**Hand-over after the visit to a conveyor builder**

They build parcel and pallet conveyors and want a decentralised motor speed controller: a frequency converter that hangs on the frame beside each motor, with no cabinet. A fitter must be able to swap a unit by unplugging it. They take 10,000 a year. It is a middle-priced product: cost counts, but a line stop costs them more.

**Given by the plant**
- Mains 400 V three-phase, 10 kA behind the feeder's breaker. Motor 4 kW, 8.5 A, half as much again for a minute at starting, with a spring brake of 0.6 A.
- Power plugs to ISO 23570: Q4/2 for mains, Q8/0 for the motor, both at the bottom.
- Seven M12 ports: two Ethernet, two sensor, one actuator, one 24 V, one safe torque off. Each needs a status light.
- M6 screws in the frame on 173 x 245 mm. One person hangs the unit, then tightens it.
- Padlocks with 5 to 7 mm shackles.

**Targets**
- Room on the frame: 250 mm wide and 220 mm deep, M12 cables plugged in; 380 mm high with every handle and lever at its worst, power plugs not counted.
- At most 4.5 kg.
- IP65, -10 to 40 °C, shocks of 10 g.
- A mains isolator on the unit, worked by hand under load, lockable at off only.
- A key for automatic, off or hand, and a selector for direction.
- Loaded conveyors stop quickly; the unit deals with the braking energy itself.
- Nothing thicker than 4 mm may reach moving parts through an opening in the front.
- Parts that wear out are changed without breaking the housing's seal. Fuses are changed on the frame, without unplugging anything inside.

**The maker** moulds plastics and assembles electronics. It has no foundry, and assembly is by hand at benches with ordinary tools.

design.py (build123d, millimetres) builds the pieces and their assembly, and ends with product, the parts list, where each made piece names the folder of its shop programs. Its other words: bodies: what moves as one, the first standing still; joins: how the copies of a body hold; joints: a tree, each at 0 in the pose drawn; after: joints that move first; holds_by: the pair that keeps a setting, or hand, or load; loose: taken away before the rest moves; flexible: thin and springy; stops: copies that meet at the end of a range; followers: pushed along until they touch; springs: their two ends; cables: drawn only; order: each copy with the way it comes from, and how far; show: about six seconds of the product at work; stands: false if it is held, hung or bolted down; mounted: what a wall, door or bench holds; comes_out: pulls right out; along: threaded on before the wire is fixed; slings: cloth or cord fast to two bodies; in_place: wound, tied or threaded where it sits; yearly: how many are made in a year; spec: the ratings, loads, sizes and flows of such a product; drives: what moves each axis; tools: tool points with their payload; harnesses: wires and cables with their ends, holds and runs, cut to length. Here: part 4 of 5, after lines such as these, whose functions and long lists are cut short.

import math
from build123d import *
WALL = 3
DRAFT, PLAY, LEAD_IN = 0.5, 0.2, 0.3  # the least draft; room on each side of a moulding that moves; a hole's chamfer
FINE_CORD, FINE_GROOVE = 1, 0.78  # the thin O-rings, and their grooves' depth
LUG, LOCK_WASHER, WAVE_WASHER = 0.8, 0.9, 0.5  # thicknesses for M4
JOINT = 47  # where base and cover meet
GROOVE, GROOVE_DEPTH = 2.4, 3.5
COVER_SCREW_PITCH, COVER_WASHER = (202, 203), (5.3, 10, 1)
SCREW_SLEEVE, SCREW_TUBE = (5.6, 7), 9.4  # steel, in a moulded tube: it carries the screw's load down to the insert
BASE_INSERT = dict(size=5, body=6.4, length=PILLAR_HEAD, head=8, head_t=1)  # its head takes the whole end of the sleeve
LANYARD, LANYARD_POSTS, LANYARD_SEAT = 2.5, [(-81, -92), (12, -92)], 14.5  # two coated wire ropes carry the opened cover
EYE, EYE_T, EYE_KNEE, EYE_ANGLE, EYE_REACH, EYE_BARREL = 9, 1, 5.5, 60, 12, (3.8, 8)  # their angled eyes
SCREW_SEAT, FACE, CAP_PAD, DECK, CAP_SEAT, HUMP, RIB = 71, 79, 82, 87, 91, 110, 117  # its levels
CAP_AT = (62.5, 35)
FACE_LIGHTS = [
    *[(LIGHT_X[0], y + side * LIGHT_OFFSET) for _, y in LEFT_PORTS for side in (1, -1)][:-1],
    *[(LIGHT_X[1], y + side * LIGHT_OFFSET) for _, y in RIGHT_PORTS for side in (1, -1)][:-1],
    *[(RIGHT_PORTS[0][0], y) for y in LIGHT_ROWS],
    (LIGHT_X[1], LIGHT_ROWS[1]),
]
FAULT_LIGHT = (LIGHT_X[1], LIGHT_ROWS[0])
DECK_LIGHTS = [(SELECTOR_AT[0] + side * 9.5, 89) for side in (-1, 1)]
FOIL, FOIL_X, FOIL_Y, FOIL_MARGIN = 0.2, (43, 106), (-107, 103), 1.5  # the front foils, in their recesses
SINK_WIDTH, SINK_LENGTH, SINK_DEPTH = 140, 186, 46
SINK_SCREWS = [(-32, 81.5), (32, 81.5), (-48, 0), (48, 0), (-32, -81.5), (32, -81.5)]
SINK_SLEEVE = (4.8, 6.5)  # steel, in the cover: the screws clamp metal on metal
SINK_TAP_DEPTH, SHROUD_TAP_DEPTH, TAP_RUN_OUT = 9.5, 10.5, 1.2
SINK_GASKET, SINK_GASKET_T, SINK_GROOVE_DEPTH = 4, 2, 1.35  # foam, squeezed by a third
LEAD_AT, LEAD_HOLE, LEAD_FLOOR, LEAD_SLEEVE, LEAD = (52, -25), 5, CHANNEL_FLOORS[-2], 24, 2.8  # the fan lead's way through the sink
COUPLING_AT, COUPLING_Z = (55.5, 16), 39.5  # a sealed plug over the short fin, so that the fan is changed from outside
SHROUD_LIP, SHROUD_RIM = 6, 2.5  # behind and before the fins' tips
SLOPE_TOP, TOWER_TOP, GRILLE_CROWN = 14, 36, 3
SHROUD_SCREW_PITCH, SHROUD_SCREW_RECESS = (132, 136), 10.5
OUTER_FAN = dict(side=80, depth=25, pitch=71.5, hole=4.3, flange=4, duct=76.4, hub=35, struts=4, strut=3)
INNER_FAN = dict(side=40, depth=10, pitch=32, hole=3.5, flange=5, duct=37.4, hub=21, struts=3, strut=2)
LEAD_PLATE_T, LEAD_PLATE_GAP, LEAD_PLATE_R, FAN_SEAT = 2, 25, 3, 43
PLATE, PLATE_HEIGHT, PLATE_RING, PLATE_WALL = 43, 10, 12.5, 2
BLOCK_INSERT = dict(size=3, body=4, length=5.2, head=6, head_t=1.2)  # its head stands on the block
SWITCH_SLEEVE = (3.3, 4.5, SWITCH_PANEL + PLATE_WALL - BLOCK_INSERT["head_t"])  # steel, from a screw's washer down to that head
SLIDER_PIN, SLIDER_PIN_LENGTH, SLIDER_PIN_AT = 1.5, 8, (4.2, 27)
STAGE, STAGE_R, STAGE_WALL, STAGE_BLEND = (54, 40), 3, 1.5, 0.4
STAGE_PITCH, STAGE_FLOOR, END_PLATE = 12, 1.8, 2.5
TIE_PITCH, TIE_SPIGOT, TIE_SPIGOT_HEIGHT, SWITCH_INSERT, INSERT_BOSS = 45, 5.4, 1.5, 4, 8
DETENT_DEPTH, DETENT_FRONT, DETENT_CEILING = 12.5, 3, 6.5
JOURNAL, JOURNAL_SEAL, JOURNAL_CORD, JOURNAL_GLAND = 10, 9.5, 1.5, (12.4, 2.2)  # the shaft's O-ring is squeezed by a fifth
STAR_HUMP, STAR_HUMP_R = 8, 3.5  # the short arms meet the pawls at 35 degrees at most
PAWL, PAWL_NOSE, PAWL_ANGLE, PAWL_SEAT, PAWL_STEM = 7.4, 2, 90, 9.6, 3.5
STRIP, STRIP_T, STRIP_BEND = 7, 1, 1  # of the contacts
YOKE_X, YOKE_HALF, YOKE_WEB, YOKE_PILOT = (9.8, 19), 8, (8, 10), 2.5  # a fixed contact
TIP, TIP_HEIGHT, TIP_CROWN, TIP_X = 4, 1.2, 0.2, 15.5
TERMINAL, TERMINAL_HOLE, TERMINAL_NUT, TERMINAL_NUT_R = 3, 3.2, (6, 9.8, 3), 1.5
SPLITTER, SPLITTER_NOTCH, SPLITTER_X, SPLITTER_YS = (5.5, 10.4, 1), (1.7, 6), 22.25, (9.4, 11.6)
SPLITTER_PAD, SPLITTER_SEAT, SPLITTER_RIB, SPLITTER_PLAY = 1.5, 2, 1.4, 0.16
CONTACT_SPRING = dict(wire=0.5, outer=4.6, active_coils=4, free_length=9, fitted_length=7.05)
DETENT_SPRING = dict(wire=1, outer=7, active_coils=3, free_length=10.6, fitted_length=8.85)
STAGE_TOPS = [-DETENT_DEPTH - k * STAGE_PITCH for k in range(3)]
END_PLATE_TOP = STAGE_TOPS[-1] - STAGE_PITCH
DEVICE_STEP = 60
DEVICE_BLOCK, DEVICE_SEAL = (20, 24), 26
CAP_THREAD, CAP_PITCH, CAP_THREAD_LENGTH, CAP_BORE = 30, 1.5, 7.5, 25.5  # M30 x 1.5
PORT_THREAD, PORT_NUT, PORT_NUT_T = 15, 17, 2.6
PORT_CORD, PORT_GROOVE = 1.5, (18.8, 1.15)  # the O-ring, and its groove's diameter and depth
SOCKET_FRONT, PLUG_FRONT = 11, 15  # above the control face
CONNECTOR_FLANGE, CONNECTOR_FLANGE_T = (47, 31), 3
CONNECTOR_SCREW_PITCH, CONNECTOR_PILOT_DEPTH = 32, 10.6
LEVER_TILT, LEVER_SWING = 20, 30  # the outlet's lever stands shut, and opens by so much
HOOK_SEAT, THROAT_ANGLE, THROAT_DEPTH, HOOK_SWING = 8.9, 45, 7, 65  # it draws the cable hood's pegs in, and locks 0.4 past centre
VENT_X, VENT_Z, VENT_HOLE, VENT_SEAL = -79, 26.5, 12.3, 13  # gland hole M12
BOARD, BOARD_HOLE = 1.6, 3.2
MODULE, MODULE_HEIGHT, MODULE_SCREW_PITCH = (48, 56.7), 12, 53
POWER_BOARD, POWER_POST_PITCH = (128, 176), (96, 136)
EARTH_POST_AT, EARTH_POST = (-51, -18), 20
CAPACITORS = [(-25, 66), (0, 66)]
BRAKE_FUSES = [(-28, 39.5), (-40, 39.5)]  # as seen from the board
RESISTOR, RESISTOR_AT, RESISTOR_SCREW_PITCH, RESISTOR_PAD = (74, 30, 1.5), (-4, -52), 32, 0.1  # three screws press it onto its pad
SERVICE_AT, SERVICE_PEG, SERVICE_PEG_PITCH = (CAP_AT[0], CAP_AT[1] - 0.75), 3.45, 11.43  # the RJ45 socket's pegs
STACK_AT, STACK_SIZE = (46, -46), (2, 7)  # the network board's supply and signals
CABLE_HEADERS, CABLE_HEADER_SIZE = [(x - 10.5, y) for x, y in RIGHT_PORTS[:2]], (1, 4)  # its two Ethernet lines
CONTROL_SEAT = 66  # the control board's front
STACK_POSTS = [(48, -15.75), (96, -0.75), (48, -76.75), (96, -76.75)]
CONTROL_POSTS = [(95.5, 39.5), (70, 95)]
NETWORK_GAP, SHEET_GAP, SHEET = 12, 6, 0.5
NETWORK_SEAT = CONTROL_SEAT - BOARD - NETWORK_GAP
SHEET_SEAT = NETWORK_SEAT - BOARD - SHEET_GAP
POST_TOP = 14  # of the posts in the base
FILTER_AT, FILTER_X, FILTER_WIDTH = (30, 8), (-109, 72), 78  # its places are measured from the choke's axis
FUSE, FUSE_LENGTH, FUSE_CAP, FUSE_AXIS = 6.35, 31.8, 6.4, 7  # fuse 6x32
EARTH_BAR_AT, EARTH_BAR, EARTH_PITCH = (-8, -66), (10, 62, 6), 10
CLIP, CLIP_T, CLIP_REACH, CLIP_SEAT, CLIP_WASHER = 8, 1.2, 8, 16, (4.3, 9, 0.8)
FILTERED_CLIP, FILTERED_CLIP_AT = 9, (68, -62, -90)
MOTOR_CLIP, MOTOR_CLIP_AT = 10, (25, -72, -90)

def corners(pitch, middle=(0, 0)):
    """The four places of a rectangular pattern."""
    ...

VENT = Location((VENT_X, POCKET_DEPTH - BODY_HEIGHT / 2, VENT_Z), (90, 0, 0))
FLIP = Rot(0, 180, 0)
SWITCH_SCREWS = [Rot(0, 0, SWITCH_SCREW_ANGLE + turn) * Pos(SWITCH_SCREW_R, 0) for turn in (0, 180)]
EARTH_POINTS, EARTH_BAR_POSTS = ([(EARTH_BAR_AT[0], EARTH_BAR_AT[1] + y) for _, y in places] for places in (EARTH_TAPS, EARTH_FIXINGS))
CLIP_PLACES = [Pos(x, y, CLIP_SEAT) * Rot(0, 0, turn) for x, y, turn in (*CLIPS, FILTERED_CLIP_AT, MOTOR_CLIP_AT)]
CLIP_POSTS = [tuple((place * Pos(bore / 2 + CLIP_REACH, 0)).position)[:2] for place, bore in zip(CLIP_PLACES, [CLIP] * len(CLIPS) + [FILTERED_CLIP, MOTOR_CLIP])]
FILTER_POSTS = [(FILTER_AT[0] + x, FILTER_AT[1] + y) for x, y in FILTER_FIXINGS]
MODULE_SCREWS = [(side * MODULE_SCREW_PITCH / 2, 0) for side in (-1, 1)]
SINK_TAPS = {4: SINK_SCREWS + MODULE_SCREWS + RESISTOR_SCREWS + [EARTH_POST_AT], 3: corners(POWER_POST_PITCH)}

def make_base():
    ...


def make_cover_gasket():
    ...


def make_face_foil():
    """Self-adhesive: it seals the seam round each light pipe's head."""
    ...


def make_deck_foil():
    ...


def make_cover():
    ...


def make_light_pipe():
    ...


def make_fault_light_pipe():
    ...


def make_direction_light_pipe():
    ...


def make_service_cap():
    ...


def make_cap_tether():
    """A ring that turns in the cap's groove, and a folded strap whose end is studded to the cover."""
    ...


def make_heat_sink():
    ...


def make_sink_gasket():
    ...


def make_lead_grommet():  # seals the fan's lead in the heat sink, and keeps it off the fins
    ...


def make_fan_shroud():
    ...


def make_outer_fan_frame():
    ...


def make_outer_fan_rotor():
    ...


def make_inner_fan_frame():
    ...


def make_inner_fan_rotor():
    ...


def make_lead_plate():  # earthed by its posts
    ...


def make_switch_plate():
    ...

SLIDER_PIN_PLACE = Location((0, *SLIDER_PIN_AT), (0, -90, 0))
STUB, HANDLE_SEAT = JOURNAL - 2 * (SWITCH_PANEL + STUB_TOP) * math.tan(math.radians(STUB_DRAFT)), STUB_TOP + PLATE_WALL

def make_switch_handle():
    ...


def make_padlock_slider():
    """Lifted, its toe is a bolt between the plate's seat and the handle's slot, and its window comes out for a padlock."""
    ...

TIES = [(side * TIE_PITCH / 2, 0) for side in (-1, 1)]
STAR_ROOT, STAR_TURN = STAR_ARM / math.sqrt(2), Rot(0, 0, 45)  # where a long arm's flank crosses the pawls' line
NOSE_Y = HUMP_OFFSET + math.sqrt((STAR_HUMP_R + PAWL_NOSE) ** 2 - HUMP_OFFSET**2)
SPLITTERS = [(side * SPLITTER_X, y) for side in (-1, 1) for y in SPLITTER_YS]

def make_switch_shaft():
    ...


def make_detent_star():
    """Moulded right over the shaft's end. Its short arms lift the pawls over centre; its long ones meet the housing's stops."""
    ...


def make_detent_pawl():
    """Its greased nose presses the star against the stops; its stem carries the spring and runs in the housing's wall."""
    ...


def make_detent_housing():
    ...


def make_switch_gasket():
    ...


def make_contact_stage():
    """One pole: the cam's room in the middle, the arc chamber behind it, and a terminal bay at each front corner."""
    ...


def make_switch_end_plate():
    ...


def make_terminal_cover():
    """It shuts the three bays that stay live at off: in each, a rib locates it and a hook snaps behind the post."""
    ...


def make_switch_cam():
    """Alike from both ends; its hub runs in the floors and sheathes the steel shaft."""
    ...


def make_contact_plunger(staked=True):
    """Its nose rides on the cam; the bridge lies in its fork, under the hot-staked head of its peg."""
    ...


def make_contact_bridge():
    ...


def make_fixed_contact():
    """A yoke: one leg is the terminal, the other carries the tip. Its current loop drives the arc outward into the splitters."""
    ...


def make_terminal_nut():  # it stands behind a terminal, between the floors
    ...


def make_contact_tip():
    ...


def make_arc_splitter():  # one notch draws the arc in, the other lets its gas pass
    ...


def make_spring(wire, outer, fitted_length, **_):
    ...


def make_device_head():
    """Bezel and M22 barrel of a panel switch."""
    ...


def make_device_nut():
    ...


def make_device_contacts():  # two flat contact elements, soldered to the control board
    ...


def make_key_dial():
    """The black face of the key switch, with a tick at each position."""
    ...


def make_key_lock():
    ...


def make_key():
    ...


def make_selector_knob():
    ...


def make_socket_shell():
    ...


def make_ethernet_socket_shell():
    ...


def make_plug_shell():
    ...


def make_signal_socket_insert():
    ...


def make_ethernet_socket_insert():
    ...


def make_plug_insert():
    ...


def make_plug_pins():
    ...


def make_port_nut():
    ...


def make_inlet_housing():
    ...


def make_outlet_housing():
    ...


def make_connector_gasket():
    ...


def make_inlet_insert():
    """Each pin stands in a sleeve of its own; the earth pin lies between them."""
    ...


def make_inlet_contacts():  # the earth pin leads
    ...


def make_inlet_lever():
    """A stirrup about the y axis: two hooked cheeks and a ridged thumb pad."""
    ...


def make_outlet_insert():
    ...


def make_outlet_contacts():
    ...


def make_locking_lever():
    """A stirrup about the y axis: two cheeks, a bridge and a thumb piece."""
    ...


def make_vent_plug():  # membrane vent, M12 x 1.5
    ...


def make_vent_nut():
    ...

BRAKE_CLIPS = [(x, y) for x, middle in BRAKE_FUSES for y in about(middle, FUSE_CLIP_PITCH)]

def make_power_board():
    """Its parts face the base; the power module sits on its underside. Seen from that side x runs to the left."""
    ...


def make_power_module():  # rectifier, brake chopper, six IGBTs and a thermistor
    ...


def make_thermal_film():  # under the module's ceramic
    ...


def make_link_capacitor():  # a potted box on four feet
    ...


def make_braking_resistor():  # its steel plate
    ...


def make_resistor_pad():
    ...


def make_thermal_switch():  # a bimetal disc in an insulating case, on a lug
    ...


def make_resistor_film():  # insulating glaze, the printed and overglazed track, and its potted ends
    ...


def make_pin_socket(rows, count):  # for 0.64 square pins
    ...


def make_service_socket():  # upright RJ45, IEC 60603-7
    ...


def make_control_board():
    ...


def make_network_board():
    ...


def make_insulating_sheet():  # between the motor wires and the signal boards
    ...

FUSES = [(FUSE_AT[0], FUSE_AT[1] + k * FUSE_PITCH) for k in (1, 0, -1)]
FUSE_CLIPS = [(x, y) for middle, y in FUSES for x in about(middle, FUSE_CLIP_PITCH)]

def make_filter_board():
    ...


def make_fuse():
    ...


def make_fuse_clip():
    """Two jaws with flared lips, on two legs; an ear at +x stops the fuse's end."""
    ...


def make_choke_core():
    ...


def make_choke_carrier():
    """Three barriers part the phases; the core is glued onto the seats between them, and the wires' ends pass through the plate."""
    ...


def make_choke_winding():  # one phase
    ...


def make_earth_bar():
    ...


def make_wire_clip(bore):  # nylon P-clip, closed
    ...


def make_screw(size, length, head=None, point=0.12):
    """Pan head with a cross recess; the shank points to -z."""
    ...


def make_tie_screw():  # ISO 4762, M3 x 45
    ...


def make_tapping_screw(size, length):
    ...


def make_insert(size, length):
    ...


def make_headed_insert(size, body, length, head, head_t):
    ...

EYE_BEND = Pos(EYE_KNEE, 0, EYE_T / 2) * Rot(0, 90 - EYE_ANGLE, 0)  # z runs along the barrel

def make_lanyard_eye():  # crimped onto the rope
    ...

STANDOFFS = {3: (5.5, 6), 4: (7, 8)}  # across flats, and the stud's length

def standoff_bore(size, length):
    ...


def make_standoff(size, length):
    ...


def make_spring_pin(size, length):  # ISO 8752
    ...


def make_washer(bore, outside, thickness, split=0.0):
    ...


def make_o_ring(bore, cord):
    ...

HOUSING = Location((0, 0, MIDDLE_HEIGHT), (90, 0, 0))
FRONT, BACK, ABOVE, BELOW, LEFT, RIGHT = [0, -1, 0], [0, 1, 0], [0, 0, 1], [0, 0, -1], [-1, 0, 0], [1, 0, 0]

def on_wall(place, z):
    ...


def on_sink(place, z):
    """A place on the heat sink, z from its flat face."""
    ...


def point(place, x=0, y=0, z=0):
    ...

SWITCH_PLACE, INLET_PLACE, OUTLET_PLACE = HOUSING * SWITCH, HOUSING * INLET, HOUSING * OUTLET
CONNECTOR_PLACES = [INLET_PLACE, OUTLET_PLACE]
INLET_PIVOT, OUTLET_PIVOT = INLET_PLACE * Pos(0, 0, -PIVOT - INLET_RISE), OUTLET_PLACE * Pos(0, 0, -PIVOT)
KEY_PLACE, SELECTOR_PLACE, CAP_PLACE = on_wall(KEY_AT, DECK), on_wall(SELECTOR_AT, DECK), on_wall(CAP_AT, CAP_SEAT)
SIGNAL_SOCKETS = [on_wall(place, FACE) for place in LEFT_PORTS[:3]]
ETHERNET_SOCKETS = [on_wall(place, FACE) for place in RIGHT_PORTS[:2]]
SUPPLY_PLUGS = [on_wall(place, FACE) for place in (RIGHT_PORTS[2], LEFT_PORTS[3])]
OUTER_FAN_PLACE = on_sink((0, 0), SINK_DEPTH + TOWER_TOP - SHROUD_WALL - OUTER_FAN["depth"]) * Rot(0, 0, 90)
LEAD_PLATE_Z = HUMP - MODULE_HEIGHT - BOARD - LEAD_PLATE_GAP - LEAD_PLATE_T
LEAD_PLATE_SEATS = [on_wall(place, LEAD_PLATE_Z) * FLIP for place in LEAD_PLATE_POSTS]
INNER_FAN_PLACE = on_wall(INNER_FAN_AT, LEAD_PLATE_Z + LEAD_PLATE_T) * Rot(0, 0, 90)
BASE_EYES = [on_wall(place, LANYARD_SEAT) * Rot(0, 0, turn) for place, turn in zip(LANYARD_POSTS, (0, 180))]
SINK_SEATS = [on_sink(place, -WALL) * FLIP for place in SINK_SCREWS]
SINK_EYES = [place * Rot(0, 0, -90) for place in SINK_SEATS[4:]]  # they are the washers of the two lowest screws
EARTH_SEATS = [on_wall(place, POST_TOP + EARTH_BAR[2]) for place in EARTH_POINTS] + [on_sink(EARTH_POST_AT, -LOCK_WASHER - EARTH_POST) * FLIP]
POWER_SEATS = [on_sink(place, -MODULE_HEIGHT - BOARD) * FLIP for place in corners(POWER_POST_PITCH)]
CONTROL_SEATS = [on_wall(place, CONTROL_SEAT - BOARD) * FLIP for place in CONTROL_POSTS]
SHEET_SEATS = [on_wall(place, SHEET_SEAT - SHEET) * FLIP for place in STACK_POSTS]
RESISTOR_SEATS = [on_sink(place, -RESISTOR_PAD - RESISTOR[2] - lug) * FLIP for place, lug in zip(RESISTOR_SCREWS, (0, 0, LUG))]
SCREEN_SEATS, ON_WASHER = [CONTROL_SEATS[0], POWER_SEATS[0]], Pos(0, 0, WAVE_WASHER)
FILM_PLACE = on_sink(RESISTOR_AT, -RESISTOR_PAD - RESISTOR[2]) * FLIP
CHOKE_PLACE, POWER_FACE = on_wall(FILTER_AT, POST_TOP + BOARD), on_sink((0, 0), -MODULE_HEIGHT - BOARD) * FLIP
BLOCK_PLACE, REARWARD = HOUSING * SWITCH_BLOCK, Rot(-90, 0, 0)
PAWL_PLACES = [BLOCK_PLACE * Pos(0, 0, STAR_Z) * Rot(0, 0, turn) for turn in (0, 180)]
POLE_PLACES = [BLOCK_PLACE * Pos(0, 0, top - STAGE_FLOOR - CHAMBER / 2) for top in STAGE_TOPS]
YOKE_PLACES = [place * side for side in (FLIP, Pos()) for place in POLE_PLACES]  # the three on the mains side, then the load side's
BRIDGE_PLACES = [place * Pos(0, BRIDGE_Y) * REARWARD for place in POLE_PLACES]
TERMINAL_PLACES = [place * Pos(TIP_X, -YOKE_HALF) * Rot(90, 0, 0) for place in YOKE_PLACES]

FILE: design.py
TIE_SEATS = [BLOCK_PLACE * Pos(*place, END_PLATE_TOP - END_PLATE) * FLIP for place in TIES]
SPLITTER_Z = SPLITTER_SEAT - STAGE_FLOOR - SPLITTER_PAD - SPLITTER[1] / 2

if __name__ == "__main__":
    head, ring_nut, contacts, panel_seal = make_device_head(), make_device_nut(), make_device_contacts(), make_o_ring(DEVICE_SEAL, FINE_CORD)
    socket_shell, ethernet_shell, plug_shell, port_nut = make_socket_shell(), make_ethernet_socket_shell(), make_plug_shell(), make_port_nut()
    signal_insert, ethernet_insert, plug_insert, plug_pins = make_signal_socket_insert(), make_ethernet_socket_insert(), make_plug_insert(), make_plug_pins()
    flange_gasket, line_socket, screw_sleeve = make_connector_gasket(), make_pin_socket(*CABLE_HEADER_SIZE), make_washer(*SCREW_SLEEVE, SCREW_SEAT - JOINT)
    pipe, long_pipe, capacitor, winding, clip = make_light_pipe(), make_direction_light_pipe(), make_link_capacitor(), make_choke_winding(), make_wire_clip(CLIP)
    m3x5, m3x8, m3x12, m4x8, m4x10, m5x35 = (make_screw(*size) for size in ((3, 5), (3, 8), (3, 12), (4, 8), (4, 10), (5, 35)))
    lock_washer, wave_washer, cover_washer = make_washer(4.1, 7.6, LOCK_WASHER, 0.4), make_washer(4.3, 9, WAVE_WASHER), make_washer(*COVER_WASHER)
    m3x6, fan_screw, small_fan_screw = make_screw(3, 6), make_screw(5, 8, (7.6, 2.2)), make_screw(4, 10, (7, 2.2))
    tapping_short, tapping_middle, tapping_stout, tapping_thick = (make_tapping_screw(*size) for size in ((2.9, 9.5), (2.9, 13), (4.2, 9.5), (4.2, 13)))
    m3_insert, m5_insert, long_standoff, short_standoff, port_seal = make_insert(3, 5), make_headed_insert(**BASE_INSERT), make_standoff(3, 12), make_standoff(3, SHEET_GAP), make_o_ring(PORT_THREAD, PORT_CORD)
    stage, cam, plunger, bridge, yoke = make_contact_stage(), make_switch_cam(), make_contact_plunger(), make_contact_bridge(), make_fixed_contact()
    tip, splitter, pawl, contact_spring, detent_spring = make_contact_tip(), make_arc_splitter(), make_detent_pawl(), make_spring(**CONTACT_SPRING), make_spring(**DETENT_SPRING)
    short_insert, m3_washer, tie_screw, terminal_nut = make_insert(3, SWITCH_INSERT), make_washer(3.2, 7, WAVE_WASHER), make_tie_screw(), make_terminal_nut()
    fuse, fuse_clip, clip_washer = make_fuse(), make_fuse_clip(), make_washer(*CLIP_WASHER)
    block_insert, switch_sleeve, sink_sleeve = make_headed_insert(**BLOCK_INSERT), make_washer(*SWITCH_SLEEVE), make_washer(*SINK_SLEEVE, WALL)
    eye, plate_standoff = make_lanyard_eye(), make_standoff(3, LEAD_PLATE_GAP)
    assembly = Compound(children=[
        HOUSING * make_base(),  # Base-1
        HOUSING * make_cover(),  # Cover-1
        on_wall((0, 0), JOINT - GROOVE_DEPTH) * make_cover_gasket(),  # Cover gasket-1
        *[on_wall(place, JOINT) * m5_insert for place in corners(COVER_SCREW_PITCH)],  # Base insert
        *[on_wall(place, JOINT) * screw_sleeve for place in corners(COVER_SCREW_PITCH)],  # Screw sleeve
        *[on_wall(place, SCREW_SEAT) * cover_washer for place in corners(COVER_SCREW_PITCH)],  # Cover washer
        *[on_wall(place, SCREW_SEAT + COVER_WASHER[2]) * m5x35 for place in corners(COVER_SCREW_PITCH)],  # Cover screw
        HOUSING * VENT * make_vent_plug(),  # Vent plug-1
        HOUSING * VENT * Pos(0, 0, FINE_GROOVE / 2) * make_o_ring(VENT_SEAL, FINE_CORD),  # Vent seal-1
        HOUSING * VENT * Pos(0, 0, -6.5) * Rot(0, 0, 30) * make_vent_nut(),  # Vent nut-1
        on_sink((0, 0), 0) * make_heat_sink(),  # Heat sink-1
        on_sink((0, 0), -SINK_GROOVE_DEPTH) * make_sink_gasket(),  # Sink gasket-1
        *[on_sink(place, -WALL) * sink_sleeve for place in SINK_SCREWS],  # Sink sleeve
        *[place * wave_washer for place in SINK_SEATS[:4]],  # Sink washer
        *[place * ON_WASHER * m4x10 for place in SINK_SEATS[:4]],  # Sink screw
        *[place * Pos(0, 0, EYE_T) * m4x10 for place in SINK_EYES],  # Sink screw
        *[place * eye for place in SINK_EYES + BASE_EYES],  # Lanyard eye
        *[place * Pos(0, 0, EYE_T) * tapping_stout for place in BASE_EYES],  # Lanyard screw
        on_sink(LEAD_AT, 0) * make_lead_grommet(),  # Lead grommet-1
        on_sink((0, 0), SINK_DEPTH) * make_fan_shroud(),  # Fan shroud-1
        *[on_sink(place, SINK_DEPTH + SHROUD_RIM) * m4x10 for place in corners(SHROUD_SCREW_PITCH)],  # Shroud screw
        OUTER_FAN_PLACE * make_outer_fan_frame(),  # Outer fan frame-1
        OUTER_FAN_PLACE * make_outer_fan_rotor(),  # Outer fan rotor-1
        *[on_sink(place, SINK_DEPTH + TOWER_TOP) * fan_screw for place in corners([OUTER_FAN["pitch"]] * 2)],  # Outer fan screw
        INNER_FAN_PLACE * make_inner_fan_frame(),  # Inner fan frame-1
        INNER_FAN_PLACE * make_inner_fan_rotor(),  # Inner fan rotor-1
        *[INNER_FAN_PLACE * Pos(*place, -LEAD_PLATE_T) * FLIP * small_fan_screw for place in corners([INNER_FAN["pitch"]] * 2)],  # Inner fan screw
        on_wall((0, 0), LEAD_PLATE_Z) * make_lead_plate(),  # Lead plate-1
        *[place * plate_standoff for place in POWER_SEATS[2:]],  # Lead plate standoff
        *[place * m3_washer for place in LEAD_PLATE_SEATS],  # Lead plate washer
        *[place * ON_WASHER * m3x8 for place in LEAD_PLATE_SEATS],  # Lead plate screw
        BLOCK_PLACE * make_detent_housing(),  # Detent housing-1
        *[BLOCK_PLACE * place * Pos(0, 0, BLOCK_INSERT["head_t"]) * block_insert for place in SWITCH_SCREWS],  # Switch mounting insert
        *[BLOCK_PLACE * place * Pos(0, 0, BLOCK_INSERT["head_t"]) * switch_sleeve for place in SWITCH_SCREWS],  # Switch sleeve
        *[BLOCK_PLACE * Pos(*place, TIE_SPIGOT_HEIGHT + PLAY - DETENT_DEPTH) * FLIP * short_insert for place in TIES],  # Switch insert
        BLOCK_PLACE * make_switch_shaft(),  # Switch shaft-1
        BLOCK_PLACE * STAR_TURN * make_detent_star(),  # Detent star-1
        BLOCK_PLACE * Pos(0, 0, JOURNAL_CORD / 2 - JOURNAL_GLAND[1]) * make_o_ring(JOURNAL_SEAL, JOURNAL_CORD),  # Shaft seal-1
        *[place * pawl for place in PAWL_PLACES],  # Detent pawl
        *[place * Pos(0, PAWL_SEAT) * REARWARD * detent_spring for place in PAWL_PLACES],  # Detent spring
        *[BLOCK_PLACE * Pos(0, 0, top) * stage for top in STAGE_TOPS],  # Contact stage
        *[place * cam for place in POLE_PLACES],  # Switch cam
        *[place * plunger for place in POLE_PLACES],  # Contact plunger
        *[place * bridge for place in BRIDGE_PLACES],  # Contact bridge
        *[place * Pos(0, 0, STRIP_T) * contact_spring for place in BRIDGE_PLACES],  # Contact spring
        *[place * yoke for place in YOKE_PLACES],  # Fixed contact
        *[place * Pos(TIP_X, YOKE_HALF) * REARWARD * tip for place in YOKE_PLACES],  # Contact tip
        *[place * Pos(side * TIP_X, 0) * FLIP * tip for side in (-1, 1) for place in BRIDGE_PLACES],  # Contact tip
        *[BLOCK_PLACE * Pos(*place, top + SPLITTER_Z) * REARWARD * splitter for top in STAGE_TOPS for place in SPLITTERS],  # Arc splitter
        *[place * Pos(0, 0, -STRIP_T) * FLIP * terminal_nut for place in TERMINAL_PLACES],  # Terminal nut
        *[place * Pos(0, 0, LUG) * m3_washer for place in TERMINAL_PLACES],  # Terminal washer
        *[place * Pos(0, 0, LUG + WAVE_WASHER) * m3x6 for place in TERMINAL_PLACES],  # Terminal screw
        YOKE_PLACES[1] * Pos(0, -STAGE[1] / 2) * Rot(90, 0, 0) * make_terminal_cover(),  # Terminal cover-1

        BLOCK_PLACE * Pos(0, 0, END_PLATE_TOP) * make_switch_end_plate(),  # Switch end plate-1
        *[place * m3_washer for place in TIE_SEATS],  # Tie washer
        *[place * ON_WASHER * tie_screw for place in TIE_SEATS],  # Tie screw
        BLOCK_PLACE * make_switch_gasket(),  # Switch gasket-1
        SWITCH_PLACE * make_switch_plate(),  # Switch plate-1
        *[SWITCH_PLACE * Pos(0, 0, PLATE_WALL) * place * m3_washer for place in SWITCH_SCREWS],  # Switch washer
        *[SWITCH_PLACE * Pos(0, 0, PLATE_WALL) * place * ON_WASHER * m3x12 for place in SWITCH_SCREWS],  # Switch screw
        SWITCH_PLACE * make_switch_handle(),  # Switch handle-1
        SWITCH_PLACE * Pos(0, 0, HANDLE_SEAT) * tapping_short,  # Handle screw-1
        SWITCH_PLACE * make_padlock_slider(),  # Padlock slider-1
        SWITCH_PLACE * SLIDER_PIN_PLACE * Pos(0, 0, -SLIDER_PIN_LENGTH / 2) * make_spring_pin(SLIDER_PIN, SLIDER_PIN_LENGTH),  # Slider pin-1
        on_wall((0, 0), FACE - FOIL) * make_face_foil(),  # Face foil-1
        on_wall((0, 0), DECK - FOIL) * make_deck_foil(),  # Deck foil-1
        *[place * Pos(0, 0, FINE_GROOVE / 2) * panel_seal for place in (KEY_PLACE, SELECTOR_PLACE)],  # Panel seal
        KEY_PLACE * head,  # Key switch head-1
        KEY_PLACE * make_key_dial(),  # Key switch dial-1
        KEY_PLACE * Rot(0, 0, DEVICE_STEP) * make_key_lock(),  # Key switch lock-1
        KEY_PLACE * Rot(0, 0, DEVICE_STEP) * make_key(),  # Key-1
        KEY_PLACE * ring_nut,  # Key switch nut-1
        KEY_PLACE * contacts,  # Key switch contacts-1
        SELECTOR_PLACE * head,  # Selector head-1
        SELECTOR_PLACE * make_selector_knob(),  # Selector knob-1
        SELECTOR_PLACE * ring_nut,  # Selector nut-1
        SELECTOR_PLACE * contacts,  # Selector contacts-1
        CAP_PLACE * make_service_cap(),  # Service cap-1
        CAP_PLACE * Pos(0, 0, -FINE_GROOVE / 2) * make_o_ring(CAP_THREAD, FINE_CORD),  # Cap seal-1
        CAP_PLACE * make_cap_tether(),  # Cap tether-1
        *[on_wall(place, FACE) * pipe for place in FACE_LIGHTS],  # Light pipe
        on_wall(FAULT_LIGHT, FACE) * make_fault_light_pipe(),  # Fault light pipe-1
        *[on_wall(place, DECK) * long_pipe for place in DECK_LIGHTS],  # Direction light pipe
        *[place * socket_shell for place in SIGNAL_SOCKETS],  # Signal socket shell
        *[place * signal_insert for place in SIGNAL_SOCKETS],  # Signal socket insert
        *[place * port_nut for place in SIGNAL_SOCKETS],  # Signal socket nut
        *[place * ethernet_shell for place in ETHERNET_SOCKETS],  # Ethernet socket shell
        *[place * ethernet_insert for place in ETHERNET_SOCKETS],  # Ethernet socket insert
        *[place * port_nut for place in ETHERNET_SOCKETS],  # Ethernet socket nut
        *[place * plug_shell for place in SUPPLY_PLUGS],  # Panel plug shell
        *[place * plug_insert for place in SUPPLY_PLUGS],  # Panel plug insert
        *[place * plug_pins for place in SUPPLY_PLUGS],  # Panel plug pins
        *[place * port_nut for place in SUPPLY_PLUGS],  # Panel plug nut
        *[place * Pos(0, 0, -WALL - PORT_GROOVE[1] / 2) * port_seal for place in SIGNAL_SOCKETS + ETHERNET_SOCKETS + SUPPLY_PLUGS],  # Port seal
        INLET_PLACE * make_inlet_housing(),  # Mains inlet housing-1
        INLET_PLACE * make_inlet_insert(),  # Mains inlet insert-1
        INLET_PLACE * make_inlet_contacts(),  # Mains inlet contacts-1
        OUTLET_PLACE * make_outlet_housing(),  # Motor outlet housing-1
        OUTLET_PLACE * make_outlet_insert(),  # Motor outlet insert-1
        OUTLET_PLACE * make_outlet_contacts(),  # Motor outlet contacts-1
        *[place * flange_gasket for place in CONNECTOR_PLACES],  # Connector gasket
        *[place * Pos(side * CONNECTOR_SCREW_PITCH / 2, 0, -CONNECTOR_FLANGE_T) * FLIP * tapping_middle for place in CONNECTOR_PLACES for side in (-1, 1)],  # Connector screw
        INLET_PIVOT * make_inlet_lever(),  # Inlet lever-1
        OUTLET_PIVOT * Rot(0, -LEVER_TILT, 0) * make_locking_lever(),  # Locking lever-1
        on_sink((0, 0), -MODULE_HEIGHT) * FLIP * make_power_board(),  # Power board-1
        on_sink((0, 0), 0) * FLIP * make_power_module(),  # Power module-1
        on_sink((0, 0), 0) * FLIP * make_thermal_film(),  # Thermal film-1
        *[on_sink(place, -1.5) * FLIP * m4x8 for place in MODULE_SCREWS],  # Module screw
        *[on_sink(place, -MODULE_HEIGHT - BOARD) * FLIP * Rot(0, 0, 90) * capacitor for place in CAPACITORS],  # Link capacitor
        *[POWER_FACE * Pos(place) * Rot(0, 0, 180 * k - 90) * fuse_clip for k, place in enumerate(BRAKE_CLIPS)],  # Brake fuse clip
        *[POWER_FACE * Pos(*place, FUSE_AXIS) * Rot(0, 0, 90) * fuse for place in BRAKE_FUSES],  # Brake fuse
        *[on_sink(place, 0) * FLIP * long_standoff for place in corners(POWER_POST_PITCH)],  # Power standoff
        POWER_SEATS[1] * m3_washer,  # Power board washer-1
        POWER_SEATS[1] * ON_WASHER * m3x6,  # Power board screw-1
        on_sink(RESISTOR_AT, 0) * FLIP * make_resistor_pad(),  # Resistor pad-1
        on_sink(RESISTOR_AT, -RESISTOR_PAD) * FLIP * make_braking_resistor(),  # Braking resistor-1
        FILM_PLACE * make_resistor_film(),  # Resistor film-1
        FILM_PLACE * make_thermal_switch(),  # Thermal switch-1
        *[place * wave_washer for place in RESISTOR_SEATS],  # Resistor washer
        *[place * ON_WASHER * m4x8 for place in RESISTOR_SEATS[:2]],  # Resistor screw
        RESISTOR_SEATS[2] * ON_WASHER * m4x10,  # Resistor middle screw-1
        on_sink(EARTH_POST_AT, 0) * FLIP * lock_washer,  # Earth post washer-1
        on_sink(EARTH_POST_AT, -LOCK_WASHER) * FLIP * make_standoff(4, EARTH_POST),  # Earth post-1
        on_wall(EARTH_BAR_AT, POST_TOP) * make_earth_bar(),  # Earth bar-1
        *[on_wall(place, POST_TOP + EARTH_BAR[2]) * tapping_middle for place in EARTH_BAR_POSTS],  # Earth bar screw
        *[place * Pos(0, 0, LUG) * lock_washer for place in EARTH_SEATS],  # Earth lock washer
        *[place * Pos(0, 0, LUG + LOCK_WASHER) * m4x8 for place in EARTH_SEATS],  # Earth screw
        on_wall(FILTER_AT, POST_TOP) * make_filter_board(),  # Filter board-1
        CHOKE_PLACE * make_choke_carrier(),  # Choke carrier-1
        CHOKE_PLACE * make_choke_core(),  # Choke core-1
        *[CHOKE_PLACE * Rot(0, 0, 120 * phase) * winding for phase in range(3)],  # Choke winding
        *[CHOKE_PLACE * Pos(place) * Rot(0, 0, 180 * k) * fuse_clip for k, place in enumerate(FUSE_CLIPS, 1)],  # Fuse clip
        *[CHOKE_PLACE * Pos(*place, FUSE_AXIS) * fuse for place in FUSES],  # Mains fuse
        *[on_wall(place, POST_TOP + BOARD) * tapping_short for place in FILTER_POSTS],  # Filter board screw
        on_wall((0, 0), CONTROL_SEAT - BOARD) * make_control_board(),  # Control board-1
        on_wall(SERVICE_AT, CONTROL_SEAT) * make_service_socket(),  # Service socket-1
        on_wall(STACK_AT, CONTROL_SEAT - BOARD) * FLIP * make_pin_socket(*STACK_SIZE),  # Stack socket-1
        *[on_wall(place, CONTROL_SEAT - BOARD) * FLIP * line_socket for place in CABLE_HEADERS],  # Line socket
        *[on_wall(place, CONTROL_SEAT) * FLIP * m3_insert for place in STACK_POSTS + CONTROL_POSTS],  # Cover insert
        CONTROL_SEATS[1] * m3_washer,  # Control board washer-1
        CONTROL_SEATS[1] * ON_WASHER * m3x6,  # Control board screw-1
        *[place * Pos(0, 0, LUG) * m3_washer for place in SCREEN_SEATS],  # Screen earth washer
        *[place * Pos(0, 0, LUG + WAVE_WASHER) * m3x8 for place in SCREEN_SEATS],  # Screen earth screw
        *[on_wall(place, CONTROL_SEAT - BOARD) * FLIP * long_standoff for place in STACK_POSTS],  # Network standoff
        on_wall((0, 0), NETWORK_SEAT - BOARD) * make_network_board(),  # Network board-1
        *[on_wall(place, NETWORK_SEAT - BOARD) * FLIP * short_standoff for place in STACK_POSTS],  # Sheet standoff
        on_wall((0, 0), SHEET_SEAT - SHEET) * make_insulating_sheet(),  # Insulating sheet-1
        *[place * m3_washer for place in SHEET_SEATS],  # Sheet washer
        *[place * ON_WASHER * m3x5 for place in SHEET_SEATS],  # Sheet screw
        *[HOUSING * place * clip for place in CLIP_PLACES[:-2]],  # Wire clip
        HOUSING * CLIP_PLACES[-2] * make_wire_clip(FILTERED_CLIP),  # Filtered wire clip-1
        HOUSING * CLIP_PLACES[-1] * make_wire_clip(MOTOR_CLIP),  # Motor wire clip-1
        *[on_wall(place, CLIP_SEAT + 2 * CLIP_T) * clip_washer for place in CLIP_POSTS],  # Clip washer
        *[on_wall(place, CLIP_SEAT + 2 * CLIP_T + CLIP_WASHER[2]) * tapping_thick for place in CLIP_POSTS],  # Clip screw
    ])


# ---------------------------------------------------------------- product

PITCHES = {3: 0.5, 4: 0.7, 5: 0.8}
KEY_SWITCH = "panel key switch 22 mm, 3 positions at 60 degrees, maintained, 2 NO for a board, 24 V, IP66"
SELECTOR = "panel selector switch 22 mm, 3 positions at 60 degrees, maintained, 2 NO for a board, 24 V, IP66"
SIGNAL_SOCKET = "circular connector M12 A, 5 sockets, rear mount with flats, for a board, 60 V, 4 A"
ETHERNET_SOCKET = "circular connector M12 D, 4 sockets, shielded with two solder tails, rear mount with flats, for a board, 60 V, 4 A"
PANEL_PLUG = "circular connector M12 A, 4 pins, rear mount with flats, for a board, 60 V, 4 A"
MAINS_INLET = "heavy-duty bulkhead connector Q4/2 male with its locking lever, 690 V, 40 A"
MOTOR_OUTLET = "heavy-duty bulkhead connector Q8/0 female with its locking lever, 500 V, 16 A, screening housing bonded to its earth contact"
LARGE_FAN = "axial fan 80 x 80 x 25 with brushless motor, 24 V 2.4 W, 64 m3/h, potted IP68"
SMALL_FAN = "axial fan 40 x 40 x 10 with brushless motor, 24 V 1.2 W, 11 m3/h"
BRAKING_RESISTOR = "thick-film braking resistor on steel with leads, 400 ohm, 1.5 kW for 1 s, 2.5 kV insulation, 74 x 30"
VENT_PLUG = "pressure-equalising membrane vent M12 x 1.5 with nut, IP68"
SPLIT_WASHER = "spring lock washer M4, DIN 127 B, 4.1 x 7.6 x 0.9"


def copies(name, last, first=1):
    return [f"{name}-{k}" for k in range(first, last + 1)]


def made(folder, material, finish, **more):
    return {"folder": folder, "material": material, "finish": finish, **more}


def bought(name, material, finish, grams, *threads):
    return {"bought": name, "material": material, "finish": finish, "grams": grams, **({"threads": list(threads)} if threads else {})}


def thread(male, size, start, end, place=(0, 0), pitch=None):
    return {"male": male, "d": size, "pitch": pitch or PITCHES[size], "from": [*place, start], "to": [*place, end]}


def standoff(size, length, grams):
    across, stud = STANDOFFS[size]
    name = f"male-female hexagon standoff M{size} x {length} + {stud}, {across} across flats, brass"
    return bought(name, "brass", "brass", grams, thread(True, size, 0, -stud), thread(False, size, length, length - standoff_bore(size, length)))


def headed_insert(grams, size, body, length, head, head_t):
    name = f"headed heat-set threaded insert M{size}, {body} x {length}, head {head} x {head_t}, brass"
    return bought(name, "brass", "brass", grams, thread(False, size, 0, -length))


def limiter(size, bore, outside, length, grams):
    return bought(f"compression limiter M{size}, {outside} x {bore} x {length:g}, stainless", "stainless steel", "stainless steel", grams)


def put(names, way, travel, **more):
    return {"put": [names] if isinstance(names, str) else names, "from": way, "travel": travel, **more}


def hinge(name, moves, place, axis, **more):
    return {"name": name, "type": "hinge", "on": "housing", "moves": moves, "at": point(place), "axis": axis, **more}


def slide(name, moves, place, axis, travel):
    return {**hinge(name, moves, place, axis), "type": "slide", "range": [0, travel]}


def seated(name, body, place, spring):
    return {"copy": name, "from": ["housing", point(place, z=spring["fitted_length"])], "to": [body, point(place)]}


def splitters(pole):
    return copies("Arc splitter", len(SPLITTERS) * pole)[-len(SPLITTERS):]


def pole_steps(k):
    """A stage is filled from its open side and goes over the shaft; its cam follows."""
    return [
        {"group": f"stage {k}", "steps": [
            {"put": [f"Contact stage-{k}"]},
            put([*splitters(k), f"Terminal nut-{k}", f"Terminal nut-{k + 3}"], BELOW, 15),
            *[step for n in (k, k + 3) for step in (
                {"group": f"yoke {n}", "steps": [{"put": [f"Fixed contact-{n}"]}, put(f"Contact tip-{n}", BACK, 5)]},
                put(f"@yoke {n}", BELOW, 15),
            )],
            {"group": f"moving contact {k}", "steps": [
                {"put": [f"Contact bridge-{k}"]},
                put([f"Contact tip-{k + 6}", f"Contact tip-{k + 9}"], FRONT, 5),
                put(f"Contact plunger-{k}", FRONT, 8),
                put(f"Contact spring-{k}", BACK, 8),
            ]},
            put(f"@moving contact {k}", BELOW, 15),
        ]},
        put(f"@stage {k}", BELOW, 45),
        put(f"Switch cam-{k}", BELOW, 45),
    ]


def port_steps(n, kind, k):
    """A port is screwed into the cover before the board is soldered to it."""
    parts = ("shell", "insert", "pins") if kind == "Panel plug" else ("shell", "insert")
    return [{"group": f"port {n}", "steps": [{"put": [f"{kind} {part}-{k}" for part in parts]}, put(f"Port seal-{n}", FRONT, 25)]}, put(f"@port {n}", BACK, 60)]


def connector_steps(name, lever, k):
    return [{"put": [f"{name} housing-1", f"{name} insert-1", f"{name} contacts-1", lever]}, put(f"Connector gasket-{k}", ABOVE, 20)]


def earth_lug(k, out):
    return {"on": "Earth bar-1", "by": "ring M4", "at": point(EARTH_SEATS[k]), "out": out, "row": FRONT}


def fan_leads(name, place, fan, aside, out, height=0.5):
    return {"on": name, "by": "lead", "at": point(place, aside, -fan["side"] / 2, height), "out": out}


def fan_cable(start, end):
    return {"kind": "2x0.14 silicone cable", "d": LEAD, "from": start, "to": end, "cores": [["FAN_FEED", "1", "1", "red", 0.1], ["FAN1_RETURN", "2", "2", "black", 0.1]]}


def header(board, ref, **more):
    return {"board": f"{board} board-1", "ref": ref, **more}


def switch_terminals(first, out):
    """A ring lug on each of three fixed contacts."""
    return {net: {"on": f"Fixed contact-{k}", "by": "ring M3", "at": point(TERMINAL_PLACES[k - 1]), "out": out, "row": FRONT} for k, net in enumerate(PHASES, first)}


def clip_hold(name, place, bore, along):
    return {"by": name, "at": point(HOUSING * place, z=CLIP_T + bore / 2), "along": along}


def plate_tie(place, bundle, along):
    return {"tie": "Lead plate-1", "at": point(on_wall(place, LEAD_PLATE_Z - bundle / 2)), "along": along}


def inside(*places):
    """Points of a wire's way, in the housing frame."""
    return [point(HOUSING, *place) for place in places]


def earth_lead(name, bar, far, *way, section=2.5, after="Earth screw-1"):
    return {"name": name, "after": after, "ends": {"bar": bar, "far": far}, "runs": [["bar", *way, "far"]], "wires": [["PE", "bar.1", "far.1", f"{section} mm2 green-yellow flex"]]}


def lanyard(base_eye, sink_eye, bow):
    """It springs into a bow along the lower wall, clear of the gasket."""
    ends = [(point(eye * EYE_BEND, z=EYE_REACH), [round(side * v, 3) for v in (eye * EYE_BEND).z_axis.direction]) for eye, side in ((base_eye, 1), (sink_eye, -1))]
    return {"d": LANYARD, "finish": "grey plastic", "through": [["housing", *ends[0]], ["housing", point(HOUSING, *bow), FRONT], ["housing", *ends[1]]]}


PHASES = {"L1": "brown", "L2": "black", "L3": "grey"}
MOTOR_PINS = {"U": 1, "W": 3, "BRAKE1": 4, "PTC1": 5, "BRAKE2": 6, "V": 7, "PTC2": 8}  # ISO 23570-3
CODED = "coding profiles in plug and header"
FAN_COUPLING = {"on": "Heat sink-1", "by": "M5 3", "at": point(on_sink(COUPLING_AT, COUPLING_Z))}
SOCKET_THREADS = thread(True, PORT_THREAD, -WALL, SOCKET_FRONT - 3, pitch=1), thread(False, 12, SOCKET_FRONT, SOCKET_FRONT - 9, pitch=1)
PLUG_THREAD = thread(True, PORT_THREAD, -WALL, PORT_NUT_T + 1, pitch=1)  # its nose, M12 x 1, takes the plant's cable
PORT_NUT_THREAD = thread(False, PORT_THREAD, 0, PORT_NUT_T, pitch=1)
BARREL_THREAD, RING_THREAD = thread(True, 22, -WALL, -12, pitch=1.5), thread(False, 22, -WALL, -WALL - 5, pitch=1.5)
SINK_THREADS = [
    *[thread(False, size, 0, SINK_TAP_DEPTH - TAP_RUN_OUT, place) for size, places in SINK_TAPS.items() for place in places],
    *[thread(False, 4, SINK_DEPTH, SINK_DEPTH - SHROUD_TAP_DEPTH + TAP_RUN_OUT, place) for place in corners(SHROUD_SCREW_PITCH)],
]
PAWL_LIFT = round(STAR_HUMP + PAWL_NOSE - NOSE_Y, 2)
POLES, PAWLS = (1, 2, 3), (1, 2)
MAINS_SWING, MOTOR_SWING = [-HOOK_SWING, 0], [0, LEVER_SWING]
PIPES = copies("Light pipe", len(FACE_LIGHTS)) + ["Fault light pipe-1"] + copies("Direction light pipe", 2)
PIN_SOCKETS = ["Stack socket-1", *copies("Line socket", 2)]
PORTS = [(kind, k) for kind, count in (("Signal socket", 3), ("Ethernet socket", 2), ("Panel plug", 2)) for k in range(1, count + 1)]

product = {
    "name": "Decentralised motor speed controller, 4 kW",
    "yearly": 10000,
    "pieces": {
        "Base": made("base", "PC V0", "#2c2b2f plastic"),
        "Cover": made("cover", "PC V0", "#d9dbdc plastic", threads=[thread(False, CAP_THREAD, CAP_SEAT - FINE_GROOVE, CAP_SEAT - CAP_THREAD_LENGTH, CAP_AT, CAP_PITCH)]),
        "Cover gasket": made("cover_gasket", "foam", "black rubber"),  # closed-cell EPDM
        "Base insert": headed_insert(0.8, **BASE_INSERT),
        "Screw sleeve": limiter(5, *SCREW_SLEEVE, SCREW_SEAT - JOINT, 2.6),
        "Cover washer": {"bought": "ISO7089 M5", "finish": "stainless steel"},
        "Cover screw": {"bought": "ISO7045 M5x35", "finish": "stainless steel"},  # with a polyamide locking patch, DIN 267-28
        "Vent plug": bought(VENT_PLUG, "pa6", "black plastic", 2.5, thread(True, 12, 0, -10, pitch=1.5)),
        "Vent seal": {"bought": f"ORING {VENT_SEAL}x{FINE_CORD}"},
        "Vent nut": bought(VENT_PLUG, "pa6", "black plastic", 0.7, thread(False, 12, 0, 4, pitch=1.5)),
        "Heat sink": made("heat_sink", "aluminium 6063-T6", "#232226 anodised", threads=SINK_THREADS),
        "Sink gasket": made("sink_gasket", "foam", "black rubber"),  # closed-cell EPDM
        "Sink sleeve": limiter(4, *SINK_SLEEVE, WALL, 0.36),
        "Sink washer": {"bought": "DIN137 M4"},
        "Sink screw": {"bought": "ISO7045 M4x10", "finish": "stainless steel"},  # with a polyamide locking patch
        "Lanyard eye": bought("angled crimp eye M4 for coated wire rope 1.5 / 2.5, stainless, 800 N", "stainless steel", "stainless steel", 1.2),
        "Lanyard screw": {"bought": "TAPPING 4.2x9.5"},
        "Lead grommet": made("lead_grommet", "silicone", "dark grey rubber"),
        "Fan shroud": made("fan_shroud", "PC-ABS V0", "#3a383d plastic"),
        "Shroud screw": {"bought": "ISO7045 M4x10", "finish": "stainless steel"},  # with a locking patch
        "Outer fan frame": bought(LARGE_FAN, "pbt, glass-filled", "black plastic", 43.5),
        "Outer fan rotor": bought(LARGE_FAN, "pbt, glass-filled, on a steel ring magnet", "black plastic", 30),
        "Outer fan screw": bought("self-tapping fan screw 5 x 8", "steel", "zinc steel", 1.7, thread(True, 5, 0, -8, pitch=-1.8)),
        "Inner fan frame": bought(SMALL_FAN, "pbt, glass-filled", "black plastic", 9.9),
        "Inner fan rotor": bought(SMALL_FAN, "pbt, glass-filled, on a steel ring magnet", "dark grey plastic", 6.8),
        "Inner fan screw": bought("self-tapping fan screw 4 x 10", "steel", "zinc steel", 1.4, thread(True, 4, 0, -10, pitch=-1.4)),
        "Lead plate": made("lead_plate", "aluminium 5052-H32", "aluminium"),
        "Lead plate standoff": standoff(3, LEAD_PLATE_GAP, 5.4),
        "Lead plate washer": {"bought": "DIN137 M3"},
        "Lead plate screw": {"bought": "ISO7045 M3x8"},
        "Detent housing": made("detent_housing", "PA6-GF30 V0", "#4a4c50 plastic"),
        "Switch insert": {"bought": "INSERT M3x4"},
        "Switch mounting insert": headed_insert(0.4, **BLOCK_INSERT),
        "Switch sleeve": limiter(3, *SWITCH_SLEEVE, 0.4),
        "Switch shaft": made("switch_shaft", "stainless steel 303", "stainless steel"),
        "Detent star": made("detent_star", "PA6-GF30 V0", "#232225 plastic"),
        "Shaft seal": {"bought": f"ORING {JOURNAL_SEAL}x{JOURNAL_CORD}"},
        "Detent pawl": made("detent_pawl", "acetal (POM)", "white plastic"),
        "Detent spring": made("detent_spring", "spring steel", "blackened steel"),
        "Contact stage": made("contact_stage", "PA6-GF30 V0", "#9a9da1 plastic"),
        "Switch cam": made("switch_cam", "PA6 V0", "#e8e4d8 plastic"),
        "Contact plunger": made("contact_plunger", "PBT-GF30 V0", "#232225 plastic", set=True),
        "Contact bridge": made("contact_bridge", "brass C260", "silver"),
        "Contact spring": made("contact_spring", "spring steel", "blackened steel"),
        "Fixed contact": made("fixed_contact", "brass C260", "silver"),
        "Contact tip": made("contact_tip", "silver contact AgNi", "silver"),
        "Arc splitter": made("arc_splitter", "steel DC01", "nickel"),
        "Terminal nut": made("terminal_nut", "mild steel S235", "zinc steel", threads=[thread(False, TERMINAL, 0, TERMINAL_NUT[2])]),
        "Terminal washer": {"bought": "DIN137 M3"},
        "Terminal screw": {"bought": "ISO7045 M3x6"},
        "Terminal cover": made("terminal_cover", "PC V0", "#e3b81c plastic"),
        "Switch end plate": made("switch_end_plate", "PA6-GF30 V0", "#4a4c50 plastic"),
        "Tie washer": {"bought": "DIN137 M3"},
        "Tie screw": {"bought": "ISO4762 M3x45"},
        "Switch gasket": made("switch_gasket", "foam", "black rubber"),  # closed-cell EPDM
        "Switch plate": made("switch_plate", "PA6-GF30 V0", "#dfe3e6 plastic"),
        "Switch washer": {"bought": "DIN137 M3", "finish": "stainless steel"},
        "Switch screw": {"bought": "ISO7045 M3x12", "finish": "stainless steel"},  # with a locking patch
        "Switch handle": made("switch_handle", "PA6-GF30 V0", "#232225 plastic"),
        "Handle screw": {"bought": "TAPPING 2.9x9.5", "finish": "stainless steel"},
        "Padlock slider": made("padlock_slider", "PA6-GF30 V0", "#232225 plastic"),
        "Slider pin": {**bought("slotted spring pin ISO 8752 1.5 x 8, stainless", "stainless spring steel 301", "stainless steel", 0.07), "flexible": True},
        "Face foil": made("face_foil", "PET", "#d9dbdc plastic"),
        "Deck foil": made("deck_foil", "PET", "#d9dbdc plastic"),
        "Panel seal": {"bought": f"ORING {DEVICE_SEAL}x{FINE_CORD}"},
        "Key switch head": bought(KEY_SWITCH, "pa6", "#b4b8be paint", 12, BARREL_THREAD),
        "Key switch dial": bought(KEY_SWITCH, "pa6", "black plastic", 4),
        "Key switch lock": bought(KEY_SWITCH, "zinc alloy", "chrome", 6),
        "Key": bought("key of the panel key switch", "nickel silver", "nickel", 8),
        "Key switch nut": bought(KEY_SWITCH, "pa6", "grey plastic", 2.5, RING_THREAD),
        "Key switch contacts": bought(KEY_SWITCH, "pa6", "grey plastic", 10),
        "Selector head": bought(SELECTOR, "pa6", "#b4b8be paint", 12, BARREL_THREAD),
        "Selector knob": bought(SELECTOR, "pa6", "black plastic", 7),
        "Selector nut": bought(SELECTOR, "pa6", "grey plastic", 2.5, RING_THREAD),
        "Selector contacts": bought(SELECTOR, "pa6", "grey plastic", 10),
        "Service cap": made("service_cap", "PC V0", "#dfe1e3 plastic", threads=[thread(True, CAP_THREAD, -FINE_GROOVE, -CAP_THREAD_LENGTH, pitch=CAP_PITCH)]),
        "Cap seal": {"bought": f"ORING {CAP_THREAD}x{FINE_CORD}"},
        "Cap tether": made("cap_tether", "TPE", "black rubber"),
        "Light pipe": made("light_pipe", "PC", "smoked clear"),
        "Fault light pipe": made("fault_light_pipe", "PC", "smoked clear"),
        "Direction light pipe": made("direction_light_pipe", "PC", "smoked clear"),
        "Signal socket shell": bought(SIGNAL_SOCKET, "brass, nickel plated", "nickel", 14, *SOCKET_THREADS),
        "Signal socket insert": bought(SIGNAL_SOCKET, "pa66", "black plastic", 3),
        "Signal socket nut": bought(SIGNAL_SOCKET, "brass, nickel plated", "nickel", 1.6, PORT_NUT_THREAD),
        "Ethernet socket shell": bought(ETHERNET_SOCKET, "brass, nickel plated", "nickel", 14, *SOCKET_THREADS),
        "Ethernet socket insert": bought(ETHERNET_SOCKET, "pa66", "black plastic", 3),
        "Ethernet socket nut": bought(ETHERNET_SOCKET, "brass, nickel plated", "nickel", 1.6, PORT_NUT_THREAD),
        "Panel plug shell": bought(PANEL_PLUG, "brass, nickel plated", "nickel", 17, PLUG_THREAD),
        "Panel plug insert": bought(PANEL_PLUG, "pa66", "black plastic", 2),
        "Panel plug pins": bought(PANEL_PLUG, "brass, gold plated", "gold", 0.7),
        "Panel plug nut": bought(PANEL_PLUG, "brass, nickel plated", "nickel", 1.6, PORT_NUT_THREAD),
        "Port seal": {"bought": f"ORING {PORT_THREAD}x{PORT_CORD}"},
        "Mains inlet housing": bought(MAINS_INLET, "pc", "#232225 plastic", 13.5),
        "Mains inlet insert": bought(MAINS_INLET, "pc", "#d3d2cb plastic", 13),
        "Mains inlet contacts": bought(MAINS_INLET, "copper alloy, silver plated", "silver", 20),
        "Motor outlet housing": bought(MOTOR_OUTLET, "zinc alloy, nickel plated", "nickel", 47),
        "Motor outlet insert": bought(MOTOR_OUTLET, "pc", "#d3d2cb plastic", 15),
        "Motor outlet contacts": bought(MOTOR_OUTLET, "copper alloy, silver plated", "silver", 16),
        "Connector gasket": bought("flange gasket for a compact bulkhead connector, NBR", "rubber NBR", "black rubber", 0.4),
        "Connector screw": {"bought": "TAPPING 2.9x13", "finish": "stainless steel"},
        "Inlet lever": bought(MAINS_INLET, "pa6, glass-filled", "#232225 plastic", 8.5),
        "Locking lever": bought(MOTOR_OUTLET, "stainless steel 304", "stainless steel", 17.5),
        "Power board": made("power_board", "FR4", "green"),
        "Power module": bought("IGBT power module with rectifier, brake chopper and thermistor, 1200 V 25 A, 63 x 57 x 12, 75 W loss", "pbt on copper-clad ceramic", "#e6e2d6 plastic", 39),
        "Thermal film": bought("phase-change thermal pad 40 x 50 x 0.1, 5 W/mK", "filled wax", "grey rubber", 0.5),
        "Module screw": {"bought": "ISO7045 M4x8"},  # with a locking patch
        "Link capacitor": bought("polypropylene DC link capacitor 20 uF 900 V, 14 A, 41.5 x 24 x 44, leads at 37.5", "polypropylene in pbt", "#2f5fa0 plastic", 52),
        "Power standoff": standoff(3, MODULE_HEIGHT, 2.7),  # every M3 standoff has a locking patch on its stud
        "Power board washer": {"bought": "DIN137 M3"},
        "Power board screw": {"bought": "ISO7045 M3x6"},
        "Braking resistor": bought(BRAKING_RESISTOR, "stainless steel", "stainless steel", 25),
        "Resistor film": bought(BRAKING_RESISTOR, "glass", "#27507a plastic", 2.4),
        "Resistor pad": bought("graphite thermal pad 74 x 30 x 0.1, 10 W/mK, to 400 C", "graphite", "dark grey rubber", 0.25),
        "Thermal switch": bought("bimetal thermal switch with lug M4 and leads, normally closed, opens at 120 C, 250 V 2 A, 4 kV insulation", "pps on brass", "#e6e2d6 plastic", 1.3),
